**Grooved conveyor roller, undriven**

**Who needs it and why**
- Builders of warehouse conveyors need a roller that carries cartons and totes and passes motion on through round belts.
- Two belts link it to its neighbours. A third brings in the drive.

**What it fits**
- Side frames: inner faces 472.9 mm apart, drawn up against the roller's ends.
- Fixing: one 5/16-18 UNC screw through each frame, on the axis, reaching 15.9 mm in and tightened to 12 N m.
- Carrying diameter: 48.3 mm, level with neighbouring rollers.
- Belts: 3/16 in (4.8 mm) round. Their centre lines lie 40.5 and 90.5 mm from one frame and 49.5 mm from the other.

**Targets**
- Carries standard totes 400 mm wide.
- Takes 25 kg on one roller and sags no more than 0.5 mm.
- Takes 80 N of side thrust from goods pushed on, with the grooves staying within 1 mm of their belt lines.
- Runs at 1.8 m/s.
- Belts never touch the goods.
- Mass under 1.6 kg, so that one person can fit rollers all day.
- Less than 1 megohm from carrying surface to frame, so that goods and staff get no static shocks.

**Environment and service**
- Indoors, 0 to 35 °C, with dust and occasional splashes.
- No greasing or adjustment in service.

**Volume and cost**
- 100,000 a year.
- A cheap product. Conveyors use rollers by the hundred, so cost matters greatly.

**Maker**
- A conveyor-roller works.
- Widths vary by order, so dedicated tooling must serve every length.
- Assembly is press work, with no fitting or adjusting by hand.

## Design

**What the roller has to take**

25 kg is 245 N; I rate the roller at 300 N across the axis and 100 N along it. Each end then carries 150 N, which also covers 25 kg lying up to 49 mm off the middle. The belts pull sideways too. I estimate 60 N each, still to be measured. If the two at one end pull the same way, they put about 110 N on the near bearing, so its worst load is √(150² + 110²), or about 190 N. I also allow 2 m/s, which is 790 rpm on a 48.3 mm diameter.

**A still shaft and a turning tube**

The frames offer only a screw hole each, so the shaft stands still and the bearings go inside the tube. That also leaves the length for carrying: the tube is 448.3 mm long, and 433 mm of it lies between the curled ends.

The shaft must not turn and must key whatever sits on it, so I use drawn hexagon bar. The screw settles its size. At 12 N m it pulls about 12/(0.2 × 0.00794) = 7.6 kN. On 3/8 in bar the whole end face around the hole is only 24 mm², which gives 315 MPa, far over plain S235's yield of 235 MPa; I do not count on the strength that drawing adds. Half-inch bar has corners at 7.33 mm radius, which leaves under 0.2 mm of wall for a hub inside a 15 mm bearing bore. With 7/16 in (11.11 mm) the chamfered face has 37 mm² and sees 204 MPa. A usual 8.7 mm hole in the frame, though, leaves 32 mm² and about 235 MPa, right at the yield, so the bar must be bought with a certified higher one.

Bending is mild. The bearing planes lie 18.1 mm from the frames, so the moment is at most 190 × 18.1 = 3,440 N mm. Even at the weakest section, with about 100 mm³ of modulus, that is 34 MPa.

**Tube and grooves**

The tube is galvanised stock, 48.3 mm outside with a 1.7 mm wall. At mid-length it bends 300 × 436.7³/(48 × 210,000 × 67,600) = 0.04 mm, and the shaft gives another 0.06 mm at the bearings. A 3 mm wall would add nothing useful and would bring the roller to 2.0 kg.

The belts have to run below the goods. A root of 38 mm diameter puts the top of a 4.8 mm belt 0.35 mm under the surface. That groove is 5.15 mm deep, three times the wall, so it has to be rolled and not turned. Rolling asks for generous radii so that the zinc stays on: 4 mm in the root and 6 mm at the shoulders. I allow for thinning to 1.5 mm.

**Filling the space between bearing and tube**

A 6002 bearing (15 × 32 × 9 mm) suits the shaft. Its dynamic rating is about thirty times the load, so the grease sets its life. I buy it sealed and greased for life, with C3 clearance.

Between its 32 mm outside and the tube's bore there is a wide ring to fill. A turned steel plug 15 mm long would add about 90 g an end and mean 200,000 turned pieces a year. I mould a housing in PA6 instead. One tool serves both ends and every roller length.

The tube's ends are bored to 45.2 mm, which also removes the weld bead. The housing's sleeve is 0.17 to 0.45 mm larger over the tolerances, and cold takes less than 0.1 mm of that. A press fit in plastic relaxes, so the tube's end is also curled into a neck behind the sleeve. The bore's edge moves in by 1 mm in radius, and the housing cannot come out.

The bearing snaps in past a 0.5 mm bead on a lip. The lip stretches by 0.5/15.5 = 3.2%, so the PA6 is moisture-conditioned first, and the channel round the lip runs deeper than the bead to let it spread.

**Keeping dirt out without drag**

A rubbing seal at the rim would load a drive that works only by belt friction. I use a still cap with two skirts, and the housing's lip turns between them. The gaps beside the outer skirt are about 0.5 mm. Dirt at the rim has three turns to pass before it meets the bearing's outer seal. The narrow gap along the shaft stays open. It leads to the tube's inside and the bearing's inner seal, and by way of a clip slot under the ring also to the outer seal.

The cap also carries the load. Its hub fills the space between the inner ring and the hexagon, at 190/(6.41 × 9) = 3.3 MPa on a full flat, and 5.1 MPa on the one that has a 2.3 mm slot for an earthing clip. I mould it in PP and hot-stake the hub behind the ring, so one piece does the work of cover, key and retainer.

**Holding the grooves in line**

The simplest end stop is to let the caps run up to the frames. They stand 1.5 mm short of them, so the grooves could wander 1.5 mm against the 1 mm allowed. Instead, two corners of the hexagon are pinched up into lugs behind each hub, with 0.5 mm of play. Thrust runs from the curl through the housing's bead, the bearing and the staked head to the lugs. It costs one press stroke an end and no extra piece.

**Leading the charge past two plastics**

Housing and cap both insulate. Carbon-filled mouldings would conduct, but a stiff filled lip might not survive 3.2% stretch. A wiper from tube to shaft would rub for the roller's whole life.

I bridge each moulding separately, at one end only. One clip joins the tube to the outer ring, and both turn together. Another joins the inner ring to the shaft, and neither turns. The charge crosses through the balls. The clips are stamped from 0.12 mm stainless spring strip. I estimate 2 to 3.5 N at each contact point, to be tested.

**Putting it together**

1. Bore and groove the tube; tap and stake the shaft.
2. Clip the contacts on one housing and one cap.
3. Press the bearings into the housings, push the caps through and hot-stake them. That gives two cartridges.
4. Push the shaft into the earthed cartridge, slide the tube over it and thread on the second cartridge.
5. Press both home and curl the tube's ends.

Before curling, the straight tube end lands on only 0.5 mm of the housing's rim. The press therefore closes on a length stop, so that its force is not left on the plastic.

**Check against the brief**

- Frames and screws: lengths met; 12 N m waits for the stronger bar. The shaft is 472.9 mm long, tapped 20.5 mm deep including the tap's lead.
- Diameter 48.3 mm and 400 mm totes: met, with 433 mm between the curls.
- 25 kg with 0.5 mm of sag: not shown yet. The steel bends about 0.1 mm and the hexagon's play adds at most 0.17 mm, which leaves over 0.2 mm for the bearings and plastics; their give and creep must still be worked out.
- Side thrust: to be tested. The lugs meet each hub on about 7 mm², so 100 N gives 14 MPa. PP takes that for a while but would creep under lasting thrust.
- Belt lines within 1 mm: to be tested. The lugs allow 0.5 mm; bearing play and making tolerances must fit in the rest.
- 1.8 m/s: met, at 710 rpm; 6002 bearings with such seals are rated above 10,000.
- Belts clear of the goods: to be tested. Flat bases clear them by only 0.35 mm, belts vary in thickness and can flutter, and soft cartons may sag into the grooves.
- Mass: met, at 1.37 kg.
- Under 1 megohm: to be tested with the roller turning, since grease films lie between balls and rings. The tube's clip also touches bored steel that has lost its zinc.
- 0 to 35 °C: to be tested. The press fits stay tight as made, but they relax with time, and conditioned PA6 shrinks as it dries.
- Dust and splashes: to be tested, above all along the shaft, where only the bearing's own seals stand in the way.
- No greasing or adjustment: met.
- Tooling for all lengths: met. Only the tube and shaft change.
- Press work without hand fitting: to be tried. The joints are pressed, snapped, staked or curled, but the thin clips must also go on without handwork.
- Cost: not costed. Pieces, tools and press time must be priced at 100,000 a year before release.

I accept one further drawback. The curled roller cannot be opened, so a worn one is replaced whole. Rust stays open: the shaft is only oiled, which splashes wash off, so it needs zinc plating.

design.py (build123d, millimetres) builds the pieces and their assembly, and ends with product, the parts list, where each made piece names the folder of its shop programs. Its other words: bodies: what moves as one, the first standing still; joins: how the copies of a body hold; joints: a tree, each at 0 in the pose drawn; holds_by: the pair that keeps a setting, or hand, or load; flexible: thin and springy; stops: copies that meet at the end of a range; loops: pins that close a linkage; order: each copy with the way it comes from, and how far; show: about six seconds of the product at work; stands: false if it is held, hung or bolted down; mounted: what a wall, door or bench holds; set: formed after fitting; along: threaded on before the wire is fixed; bends: pressed aside as the other moves; part_of: the larger machine; carries: the load of its use; yearly: how many are made in a year; spec: the ratings, loads, sizes and flows of such a product; tolerances: datums, sizes and fits that matter, by piece.

FILE: design.py
"""Grooved steel conveyor roller, 1.9 x 18.5 in, for round belts, on a tapped hexagon shaft."""

from math import radians, sqrt, tan

from build123d import *


# The roller. Housing, cap and contacts have z = 0 at the rim's end face, and +z into the tube.
LENGTH = 469.9
CAP_OUT = 4.8  # cap beyond the rim
SPAN = LENGTH - 2 * CAP_OUT  # over both rims
DRAFT, SEAT_DRAFT, SHUT_OFF = 1, 0.7, 3
CORNER = 0.5  # inside radius of the mouldings
RATED_N, THRUST_N = 300, 100  # across the axis, and along it from goods that slide on

# Tube
TUBE_R = 24.15
WALL = 1.7
SEAT_WALL, BORE_L = 1.55, 16  # each end is bored for its housing, which also takes off the weld bead
BORE_R = TUBE_R - SEAT_WALL
RIM_H = 6
TUBE_L = SPAN - 2 * RIM_H
TUBE_EDGE, BORE_EDGE = 0.3, 0.1  # the bore is only deburred, so that the end lands flat on the rim
CURL_L, CURL_R = 7.5, 30
CURL_Z = RIM_H + CURL_L
SINGLE_AT, PAIR_AT, PAIR_PITCH = 48, 39, 50  # groove centres, from the nearer cap's face
GROOVES = [z - CAP_OUT - RIM_H for z in (SINGLE_AT, LENGTH - PAIR_AT - PAIR_PITCH, LENGTH - PAIR_AT)]
ROOT_R, GROOVE_R, SHOULDER_R = 19, 4, 6  # takes a 3/16 in round belt, which lies below the surface
ROOT_WALL = 1.5  # thinned by rolling

# Ball bearing 6002 2RZ C3, greased for life
BEARING_BORE_R, BEARING_R, BEARING_W = 7.5, 16, 9
INNER_LAND_R, OUTER_LAND_R, SEAL_SET, SEAL_GAP = 10.2, 14.1, 0.3, 0.05
BEARING_Z = 7.3
BEARING_MID, BEARING_BACK = BEARING_Z + BEARING_W / 2, BEARING_Z + BEARING_W

# Bearing housing
RIM_R, RIM_ROUND = 19.8, 10
SLEEVE_R = BORE_R + 0.1  # pressed into the tube, and still tight at -5 C
SEAT_R = BEARING_R - 0.1  # at mid-width, pressed over the outer ring
HOUSING_L, LEAD_L, LEAD = 21, 2, 0.4
CHANNEL_R, CHANNEL_Z = 19.2, 10  # takes the cap's outer skirt, and runs on past the bead so that the lip can spread
LIP_R, LIP_IN_R, LIP_Z = 17.1, 16.2, 2  # stands between the cap's skirts
SNAP, SNAP_LEAD = 0.5, 3.5  # bead on the lip; its 45 degree back bears on the outer ring's corner
PLASTIC = 1.8  # wall of seat, floor and web
FLOOR_R, POCKET_R = 14, 20.6
RIBS, RIB_T = 8, 1

# Seal cap
FACE_R, CAP_R, CONE_T = 10.3, 18.7, 1.6
SKIRT_T, SKIRT_Z, INNER_SKIRT_R, INNER_SKIRT_Z = 1, 5.8, 15, 4.7
HUB_R, HEAD_L = 8.5, 1.2  # shoulder before the inner ring, and hot-staked head behind it
HUB_END = BEARING_BACK + HEAD_L
STAKE_L, STAKE_LEAD = 2.5, 0.3  # the hub's end as moulded
HUB_SEAT_R = BEARING_BORE_R + 0.05  # pressed into the inner ring
HEX_BORE = 11.4  # slides on 7/16 in hexagon bar, also once the ring has closed it by 0.1
LAND_L, BORE_DRAFT = 6, 0.55  # within 0.015 of the land over the ring's whole width
CAP_RIBS, CAP_RIB_T = 6, 0.8

# Shaft: it ends at the frames' inner faces, and a screw through each frame holds it (12 N m, thread lock)
HEX = 11.11  # 7/16 in
SHAFT_OUT = 1.5
SHAFT_L = LENGTH + 2 * SHAFT_OUT
END = SHAFT_OUT + CAP_OUT
THREAD_D, THREAD_PITCH, THREAD_L = 7.94, IN / 18, 20.5  # 5/16-18 UNC, for 5/8 in of screw and the tap's lead
DRILL_D, DRILL_L, DRILL_POINT = 6.6, 23, 140
END_FACE_R, MOUTH = 5.4, 0.2
LUG_L, LUG_T, LUG_ROOT, LUG_TOP, LUG_ROUND = 4, 3.2, 3.8, 7.6, 0.3
LUG_PLAY = 0.5  # the lugs locate the roller, so that its grooves stay in line and no cap reaches a frame
LUG_Z = END + HUB_END + LUG_PLAY + LUG_L / 2

# Antistatic path: tube, tube contact, outer ring, balls, inner ring, shaft contact, shaft. Nothing rubs as the roller turns.
# Each contact is a clip astride a saddle, with a bow on either side that stands on its bed at both ends and presses with its crown.
STRIP_T, STRIP_BEND, STRIP_ROOM = 0.12, 0.5, 0.3
HALF_T = STRIP_T / 2
PRELOAD, TUBE_PRELOAD = 0.3, 0.45  # how far a crown stands proud of its seat
GRIP = 0.2  # how much closer than its saddle a clip's toe is bent; the toe slides on as its bow flattens
TUBE_STRIP_W, RING_BED, SLEEVE_BED = 3, 16.5, 21.8
SADDLE_Z = HOUSING_L - STRIP_T  # the clip lies flush, so that the press's anvil backs it while the bearing goes in
GROOVE_Z, TOE_Z, CROWN_Z = 10.8, 11.4, 15
HOOK_Z, HOOK_L, HOOK_DEEP, HOOK_ROOM = 10.4, 0.9, 0.4, 1.5
SHAFT_STRIP_W, FLAT_BED, HUB_BED, HUB_SADDLE_Z, FOOT_Z, NOTCH_Z = 2, 5.95, 7.1, 16.7, 6.9, 6.3
HOOK_R = SLEEVE_BED - HOOK_DEEP + HALF_T - (STRIP_BEND + HALF_T) * (sqrt(2) - 1)
# Centre lines, as (radius, z)
TUBE_CONTACT = [(RING_BED - HALF_T + GRIP, TOE_Z), (BEARING_R - PRELOAD + HALF_T, CROWN_Z), (RING_BED - HALF_T, SADDLE_Z + HALF_T),
                (SLEEVE_BED + HALF_T, SADDLE_Z + HALF_T), (SLEEVE_R + TUBE_PRELOAD - HALF_T, CROWN_Z),
                (HOOK_R + HOOK_L, HOOK_Z + HOOK_L), (HOOK_R, HOOK_Z), (HOOK_R + HOOK_L, HOOK_Z - HOOK_L)]
SHAFT_CONTACT = [(HUB_R, FOOT_Z - STRIP_ROOM), (HUB_BED - HALF_T - GRIP, FOOT_Z), (BEARING_BORE_R + PRELOAD - HALF_T, BEARING_MID),
                 (HUB_BED + HALF_T, HUB_SADDLE_Z + HALF_T), (FLAT_BED - HALF_T, HUB_SADDLE_Z + HALF_T),
                 (HEX / 2 - PRELOAD + HALF_T, BEARING_MID), (FLAT_BED - HALF_T + GRIP, FOOT_Z)]

UP = (Align.CENTER, Align.CENTER, Align.MIN)


def lean(height, draft=DRAFT):
    """What the draft takes over this height."""
    return height * tan(radians(draft))


def curled(r):
    """Radius at the tube's end of the layer that lay at r before curling."""
    bend = CURL_R - (TUBE_R - r)
    return r - bend + sqrt(bend**2 - CURL_L**2)


def tube_skin(depth, root_depth):
    """Half section from the axis to the layer that lies so deep in the plain wall and at the grooves' roots."""
    r = TUBE_R - depth
    with BuildSketch() as skin:
        with BuildLine():
            RadiusArc((curled(r), 0), (r, CURL_L), depth - CURL_R)
            Line((r, CURL_L), (r, TUBE_L - CURL_L))
            RadiusArc((r, TUBE_L - CURL_L), (curled(r), TUBE_L), depth - CURL_R)
            Polyline((curled(r), TUBE_L), (0, TUBE_L), (0, 0), (curled(r), 0))
        make_face()
        with Locations(*[(ROOT_R + GROOVE_R, z) for z in GROOVES]):
            Circle(GROOVE_R + root_depth, mode=Mode.SUBTRACT)
        shoulders = skin.vertices().group_by(Axis.X)[-1].sort_by(Axis.Y)[1:-1]
        fillet(shoulders, SHOULDER_R - depth)
    return skin.sketch


def make_tube():
    outside, inside = tube_skin(0, 0), tube_skin(WALL, ROOT_WALL)
    seats = tube_skin(SEAT_WALL, ROOT_WALL) - Pos(0, TUBE_L / 2) * Rectangle(2 * TUBE_R, TUBE_L - 2 * BORE_L)
    with BuildPart() as tube:
        with BuildSketch(Plane.XZ) as wall:
            add(outside)
            add([inside, seats], mode=Mode.SUBTRACT)
            for side, edge in ((-1, TUBE_EDGE), (0, BORE_EDGE)):
                levels = wall.vertices().group_by(Axis.Y)
                chamfer([levels[end].sort_by(Axis.X)[side] for end in (0, -1)], edge)
        revolve(axis=Axis.Z)
    return tube.part


def ring_groove():
    """Room for the tube contact's inner bow, through the housing's floor and along its seat."""
    end = (TUBE_STRIP_W + STRIP_ROOM) / 2
    mouth = end + lean(HOUSING_L - GROOVE_Z, SHUT_OFF)
    with BuildPart() as groove:
        with BuildSketch(Plane.YZ.offset(RING_BED)):
            Polygon((-end, GROOVE_Z), (end, GROOVE_Z), (mouth, HOUSING_L), (-mouth, HOUSING_L), align=None)
        extrude(amount=-RING_BED / 2)
    return groove.part


def make_housing():
    back, web, crest = BEARING_BACK + PLASTIC, CHANNEL_Z + PLASTIC, BEARING_Z - SNAP
    seat_lean = lean(BEARING_W / 2, SEAT_DRAFT)
    mouth = SEAT_R + seat_lean
    with BuildPart() as housing:
        # Rounded rim, neck under the tube's curl, and sleeve
        with BuildSketch(Plane.XZ):
            with BuildLine():
                RadiusArc((RIM_R, 0), (curled(TUBE_R), RIM_H), -RIM_ROUND)
                Line((curled(TUBE_R), RIM_H), (curled(SLEEVE_R), RIM_H))
                RadiusArc((curled(SLEEVE_R), RIM_H), (SLEEVE_R, CURL_Z), TUBE_R - SLEEVE_R - CURL_R)
                Polyline((SLEEVE_R, CURL_Z), (SLEEVE_R, HOUSING_L - LEAD_L), (SLEEVE_R - LEAD, HOUSING_L), (0, HOUSING_L), (0, 0), (RIM_R, 0))
            make_face()
            fillet(vertices().sort_by_distance((curled(SLEEVE_R), RIM_H))[0], BORE_EDGE)
        revolve(axis=Axis.Z)
        # From the front: labyrinth channel, lip with its bead, and the seat for a 6002 outer ring
        with BuildSketch(Plane.XZ):
            Polygon((0, 0), (CHANNEL_R, 0), (CHANNEL_R - lean(CHANNEL_Z), CHANNEL_Z), (LIP_R + lean(CHANNEL_Z - LIP_Z), CHANNEL_Z),
                    (LIP_R, LIP_Z), (LIP_IN_R, LIP_Z), (LIP_IN_R - lean(crest - SNAP_LEAD - LIP_Z), crest - SNAP_LEAD),
                    (BEARING_R - SNAP, crest), (mouth, BEARING_Z - (BEARING_R - mouth)), (SEAT_R - seat_lean, BEARING_BACK), (0, BEARING_BACK), align=None)
            fillet(vertices().filter_by_position(Axis.Y, CHANNEL_Z, CHANNEL_Z), CORNER)
        revolve(axis=Axis.Z, mode=Mode.SUBTRACT)
        # From the back: the floor's opening, and ribbed pockets between seat and sleeve
        with BuildSketch(Plane.XZ):
            Polygon((0, BEARING_BACK), (FLOOR_R, BEARING_BACK), (FLOOR_R + lean(PLASTIC), back), (POCKET_R, back),
                    (POCKET_R + lean(HOUSING_L - back), HOUSING_L), (0, HOUSING_L), align=None)
        revolve(axis=Axis.Z, mode=Mode.SUBTRACT)
        with BuildSketch(Plane.YX.offset(-back)):
            Circle(POCKET_R)
            Circle(BEARING_R + PLASTIC, mode=Mode.SUBTRACT)
            with PolarLocations(POCKET_R, RIBS):
                Rectangle(POCKET_R, RIB_T, mode=Mode.SUBTRACT)
            fillet(vertices(), 2 * CORNER)
        extrude(amount=back - web, taper=DRAFT, mode=Mode.SUBTRACT)
        fillet(housing.edges(Select.LAST).group_by(Axis.Z)[0], CORNER)
        # For the tube contact: a groove in the seat, a bed with a hook pocket in the sleeve, and one rib raised as the saddle
        add(ring_groove(), mode=Mode.SUBTRACT)
        with BuildSketch(Plane.XZ):
            ledge, pocket = HOOK_Z + SLEEVE_BED - HOOK_R + STRIP_T, SLEEVE_BED - HOOK_DEEP
            Polygon((RING_BED, HOUSING_L), (RING_BED, SADDLE_Z), (SLEEVE_BED, SADDLE_Z), (SLEEVE_BED, ledge), (pocket, ledge),
                    (pocket, HOOK_Z - HOOK_ROOM), (TUBE_R, HOOK_Z - HOOK_ROOM), (TUBE_R, HOUSING_L), align=None)
            fillet(vertices().sort_by_distance((SLEEVE_BED, SADDLE_Z))[0], STRIP_BEND)
        extrude(amount=(TUBE_STRIP_W + STRIP_ROOM) / 2, both=True, mode=Mode.SUBTRACT)
        with BuildSketch(Plane.XZ):
            Polygon((RING_BED, back), (POCKET_R + CORNER, back), (POCKET_R + CORNER, SADDLE_Z), (RING_BED, SADDLE_Z), align=None)
            fillet(vertices().sort_by_distance((RING_BED, SADDLE_Z))[0], STRIP_BEND)
        extrude(amount=RIB_T / 2, both=True)
    return housing.part


def hex_bore():
    """The cap's bore, with the shaft contact's bed in one flat: a parallel land under the balls, and the least draft beyond it."""
    with BuildPart() as bore:
        with BuildSketch(Plane.XY.offset(BEARING_MID)):
            RegularPolygon(HEX_BORE / 2, 6, major_radius=False, rotation=30)
            Rectangle(FLAT_BED, SHAFT_STRIP_W + STRIP_ROOM, align=(Align.MIN, Align.CENTER))
        extrude(amount=LAND_L / 2, both=True)
        for end in bore.faces().filter_by(Plane.XY):
            extrude(end, amount=BEARING_MID + CAP_OUT - LAND_L / 2, taper=-BORE_DRAFT)
    return bore.part


def under_cone(r):
    """Height of the cap's inner face at radius r."""
    return CONE_T - CAP_OUT * (CAP_R - max(r, FACE_R)) / (CAP_R - FACE_R)


def make_cap(staked=True):
    skirt, inner = CAP_R - SKIRT_T, INNER_SKIRT_R - SKIRT_T
    with BuildPart() as cap:
        # Two labyrinth skirts, and the hub for a 6002 inner ring
        with BuildSketch(Plane.XZ):
            Polygon((0, -CAP_OUT), (CAP_R, -CAP_OUT), (CAP_R, 0), (CAP_R - lean(SKIRT_Z), SKIRT_Z), (skirt, SKIRT_Z),
                    (skirt - lean(SKIRT_Z), under_cone(skirt)), (INNER_SKIRT_R + lean(INNER_SKIRT_Z), under_cone(INNER_SKIRT_R)),
                    (INNER_SKIRT_R, INNER_SKIRT_Z), (inner, INNER_SKIRT_Z), (inner - lean(INNER_SKIRT_Z), under_cone(inner)),
                    (FACE_R, under_cone(FACE_R)), (HUB_R + lean(BEARING_Z), under_cone(HUB_R)), (HUB_R, BEARING_Z),
                    (HUB_SEAT_R, BEARING_Z), (HUB_SEAT_R, BEARING_BACK), (0, BEARING_BACK), align=None)
            roots = vertices().filter_by_position(Axis.Y, under_cone(HUB_R), under_cone(skirt)).filter_by_position(Axis.X, HUB_R, skirt)
            fillet(roots, CORNER)
        revolve(axis=Axis.Z)
        # The hub's end leads into the ring, and is then staked over it
        with Locations((0, 0, BEARING_BACK)):
            if staked:
                Cylinder(HUB_R, HEAD_L, align=UP)
            else:
                Cone(HUB_SEAT_R, HUB_SEAT_R - STAKE_LEAD, STAKE_L, align=UP)
        # Ribs from the hub to the inner skirt
        with BuildSketch(Plane.XY.offset(INNER_SKIRT_Z)):
            with PolarLocations((HUB_R + inner) / 2, CAP_RIBS, start_angle=180 / CAP_RIBS):
                Rectangle(INNER_SKIRT_R - HUB_R, CAP_RIB_T)
        extrude(amount=under_cone(FACE_R) - INNER_SKIRT_Z, taper=-SEAT_DRAFT)
        # Outer cone
        with BuildSketch(Plane.XZ):
            Polygon((FACE_R, -CAP_OUT), (CAP_R, -CAP_OUT), (CAP_R, 0), align=None)
        revolve(axis=Axis.Z, mode=Mode.SUBTRACT)
        add(hex_bore(), mode=Mode.SUBTRACT)
        # A second bed, and room for the foot, leave a saddle for the shaft contact; the wall stays closed
        with BuildSketch(Plane.XZ):
            Polygon((0, HUB_SADDLE_Z), (HUB_BED, HUB_SADDLE_Z), (HUB_BED, NOTCH_Z), (FACE_R, NOTCH_Z), (FACE_R, HOUSING_L), (0, HOUSING_L), align=None)
            Polygon((0, HUB_SADDLE_Z), (0, BEARING_MID), (FLAT_BED, BEARING_MID), (FLAT_BED, HUB_SADDLE_Z), align=None)
            fillet(vertices().filter_by_position(Axis.Y, HUB_SADDLE_Z, HUB_SADDLE_Z).filter_by_position(Axis.X, FLAT_BED, HUB_BED), STRIP_BEND)
        extrude(amount=(SHAFT_STRIP_W + STRIP_ROOM) / 2, both=True, mode=Mode.SUBTRACT)
    return cap.part


def make_shaft(staked=True):
    point = DRILL_D / 2 / tan(radians(DRILL_POINT / 2))
    with BuildPart() as shaft:
        with BuildSketch():
            RegularPolygon(HEX / 2, 6, major_radius=False)
        extrude(amount=SHAFT_L / 2)
        # Chamfer and tapped hole
        with BuildSketch(Plane.XZ):
            Polygon((END_FACE_R, 0), (HEX, 0), (HEX, HEX - END_FACE_R), align=None)
            Polygon((0, 0), (THREAD_D / 2 + MOUTH, 0), (THREAD_D / 2, MOUTH), (THREAD_D / 2, THREAD_L), (DRILL_D / 2, THREAD_L),
                    (DRILL_D / 2, DRILL_L), (0, DRILL_L + point), align=None)
        revolve(axis=Axis.Z, mode=Mode.SUBTRACT)
        if staked:
            # Two corners are pinched up into lugs behind the cap's hub
            with BuildSketch(Plane.XZ) as punch:
                with Locations((0, LUG_Z)), GridLocations(LUG_ROOT + LUG_TOP, 0, 2, 1):
                    RectangleRounded(LUG_TOP - LUG_ROOT, LUG_L, LUG_ROUND)
            extrude(amount=HEX, both=True, mode=Mode.SUBTRACT)
            extrude(punch.sketch, amount=LUG_T / 2, both=True)
        mirror(about=Plane.XY.offset(SHAFT_L / 2))
    return shaft.part


def bent_strip(centre_line, width):
    with BuildPart() as strip:
        with BuildSketch(Plane.XZ):
            with BuildLine():
                FilletPolyline(*centre_line, radius=STRIP_BEND + HALF_T)
            trace(line_width=STRIP_T)
        extrude(amount=width / 2, both=True)
    return strip.part


def make_tube_contact():
    """One bow presses on the outer ring's outside, the other in the tube; the hook snaps into the sleeve, where the tube locks it."""
    return bent_strip(TUBE_CONTACT, TUBE_STRIP_W)


def make_shaft_contact():
    """One bow presses in the inner ring, the other on a flat of the shaft; it grips the hub, and the ring shuts its foot in."""
    return bent_strip(SHAFT_CONTACT, SHAFT_STRIP_W)


def make_inner_ring():
    with BuildPart() as ring:
        Cylinder(INNER_LAND_R, BEARING_W, align=UP)
        Hole(BEARING_BORE_R)
    return ring.part


def make_outer_ring():
    with BuildPart() as ring:
        Cylinder(BEARING_R, BEARING_W, align=UP)
        Hole(INNER_LAND_R + SEAL_GAP)
        with Locations((0, 0, 0), (0, 0, BEARING_W - SEAL_SET)):
            Cylinder(OUTER_LAND_R, SEAL_SET, align=UP, mode=Mode.SUBTRACT)
    return ring.part


if __name__ == "__main__":
    ends = lower, upper = Pos(0, 0, END), Pos(0, 0, END + SPAN) * Rot(180, 0, 0)
    housing, cap, inner_ring, outer_ring = make_housing(), make_cap(), make_inner_ring(), make_outer_ring()
    assembly = Compound(children=[
        Rot(0, 0, 90) * make_shaft(),  # Shaft-1
        Pos(0, 0, END + RIM_H) * make_tube(),  # Tube-1
        *[end * housing for end in ends],  # Bearing housing
        *[end * cap for end in ends],  # Seal cap
        *[end * Pos(0, 0, BEARING_Z) * inner_ring for end in ends],  # Bearing inner ring
        *[end * Pos(0, 0, BEARING_Z) * outer_ring for end in ends],  # Bearing outer ring
        lower * make_tube_contact(),  # Tube contact-1
        lower * make_shaft_contact(),  # Shaft contact-1
    ])

BELOW, ABOVE, ACROSS = [0, 0, -1], [0, 0, 1], [0, 1, 0]

product = {
    "name": "Grooved steel conveyor roller",
    "yearly": 100000,
    "part_of": "roller conveyor",
    "stands": False,
    "mounted": ["Shaft-1"],
    "pieces": {
        # Cold-drawn bar; its lugs are staked before it is fitted
        "Shaft": {"folder": "shaft", "material": "mild steel S235", "finish": "steel",
                  "threads": [{"male": False, "d": THREAD_D, "pitch": THREAD_PITCH, "from": [0, 0, a], "to": [0, 0, b]}
                              for a, b in ((0, THREAD_L), (SHAFT_L, SHAFT_L - THREAD_L))]},
        "Tube": {"folder": "tube", "material": "galvanised steel DX51D", "finish": "zinc steel", "set": True},
        # Moisture-conditioned before the bearing goes in, so that the lip gives
        "Bearing housing": {"folder": "housing", "material": "PA6", "finish": "black plastic"},
        "Seal cap": {"folder": "cap", "material": "PP", "finish": "#eec900 plastic", "set": True},
        # The sealed 2RZ form with C3 clearance
        "Bearing inner ring": {"bought": "BEARING 6002"},
        "Bearing outer ring": {"bought": "BEARING 6002"},
        "Tube contact": {"folder": "tube_contact", "material": "stainless spring steel 301", "finish": "stainless steel", "flexible": True},
        "Shaft contact": {"folder": "shaft_contact", "material": "stainless spring steel 301", "finish": "stainless steel", "flexible": True},
    },
    "bodies": {
        "shaft": ["Shaft-1"],
        "lower cap": ["Seal cap-1", "Bearing inner ring-1", "Shaft contact-1"],
        "upper cap": ["Seal cap-2", "Bearing inner ring-2"],
        "roller": ["Tube-1", "Bearing housing-1", "Bearing housing-2", "Bearing outer ring-1", "Bearing outer ring-2", "Tube contact-1"],
    },
    "joins": [
        *[["Tube-1", f"Bearing housing-{n}", "crimp"] for n in (1, 2)],  # pressed in, then locked by the curl
        *[[f"Bearing outer ring-{n}", f"Bearing housing-{n}", "snap"] for n in (1, 2)],  # pressed in past the bead
        *[[f"Seal cap-{n}", f"Bearing inner ring-{n}", "stake"] for n in (1, 2)],  # pressed in, then hot-staked
        ["Tube contact-1", "Bearing housing-1", "snap"],
        ["Shaft contact-1", "Seal cap-1", "clamp"],
    ],
    "joints": [
        {"name": "end float", "type": "slide", "on": "shaft", "moves": "lower cap", "at": [0, 0, SHAFT_L / 2], "axis": ABOVE,
         "range": [-LUG_PLAY, LUG_PLAY], "holds_by": "load"},
        {"name": "spin", "type": "hinge", "on": "lower cap", "moves": "roller", "at": [0, 0, END + BEARING_MID], "axis": ABOVE},
        {"name": "upper bearing", "type": "hinge", "on": "roller", "moves": "upper cap", "at": [0, 0, SHAFT_L - END - BEARING_MID], "axis": ABOVE},
    ],
    "loops": [{"between": ["shaft", "upper cap"], "type": "slot", "at": [0, HEX / sqrt(3), SHAFT_L - END], "axis": ACROSS, "along": ABOVE}],
    "stops": [
        {"joint": "end float", "at": LUG_PLAY, "between": ["Seal cap-1", "Shaft-1"]},
        {"joint": "end float", "at": -LUG_PLAY, "between": ["Seal cap-2", "Shaft-1"]},
    ],
    "bends": [["Shaft contact-1", "Shaft-1"]],
    "order": [
        # Both contacts clip on first, with their ends below the seats, so that rings, shaft and tube each meet a ramp
        {"group": "earthed cap", "steps": [
            {"put": ["Seal cap-1"]},
            {"put": ["Shaft contact-1"], "from": ABOVE, "travel": 20}]},
        {"group": "lower bearing", "steps": [
            {"put": ["Bearing housing-1"]},
            {"put": ["Tube contact-1"], "from": ABOVE, "travel": 15},
            {"put": ["Bearing inner ring-1", "Bearing outer ring-1"], "from": BELOW, "travel": 25}]},
        {"group": "lower cartridge", "steps": [
            {"put": ["@earthed cap"]},
            {"put": ["@lower bearing"], "from": ABOVE, "travel": 25}]},
        {"group": "upper cartridge", "steps": [
            {"put": ["Bearing housing-2"]},
            {"put": ["Bearing inner ring-2", "Bearing outer ring-2"], "from": ABOVE, "travel": 25},
            {"put": ["Seal cap-2"], "from": ABOVE, "travel": 25}]},
        {"put": ["@lower cartridge"]},
        {"put": ["Shaft-1"], "from": ABOVE, "travel": 35},
        # The press closes on a length stop as the rims meet the tube's ends, so that its force is not left on them
        {"put": ["Tube-1"], "from": ABOVE, "travel": SHAFT_L},
        {"put": ["@upper cartridge"], "from": ABOVE, "travel": 35},
    ],
    "carries": [{"on": ["Tube-1"], "newtons": RATED_N, "way": ACROSS}],
    "show": [{"move": {"spin": 1440}, "seconds": 6, "steady": True}],
    # The moulded seats yield, and are held on the tight side so that each one grips.
    "tolerances": {
        "Bearing housing": {"features": [
            {"at": [0, SLEEVE_R, BEARING_BACK], "size": [0, 0.22]},
            {"at": [0, SEAT_R, BEARING_MID], "size": [-0.1, 0.1]}]},
        "Seal cap": {"features": [{"at": [-HUB_SEAT_R, 0, BEARING_MID], "size": [-0.04, 0.08]}]},
        "Tube": {"features": [{"at": [0, BORE_R, z], "size": [-0.03, 0.03]} for z in (BEARING_MID, TUBE_L - BEARING_MID)]},
    },
    "spec": {
        "size": [2 * TUBE_R, 2 * TUBE_R, SHAFT_L], "grams": 1370, "rpm": 790, "celsius": [-5, 40],
        "mates": [["Shaft-1", "5/16-18", [0, 0, 0], BELOW], ["Shaft-1", "5/16-18", [0, 0, SHAFT_L], ABOVE]],
        "loads": [{"on": "Tube-1", "newtons": RATED_N, "way": ACROSS, "at": [0, -TUBE_R, SHAFT_L / 2]},
                  {"on": "Tube-1", "newtons": THRUST_N, "way": ABOVE, "at": [0, -TUBE_R, SHAFT_L / 2]}],
    },
}
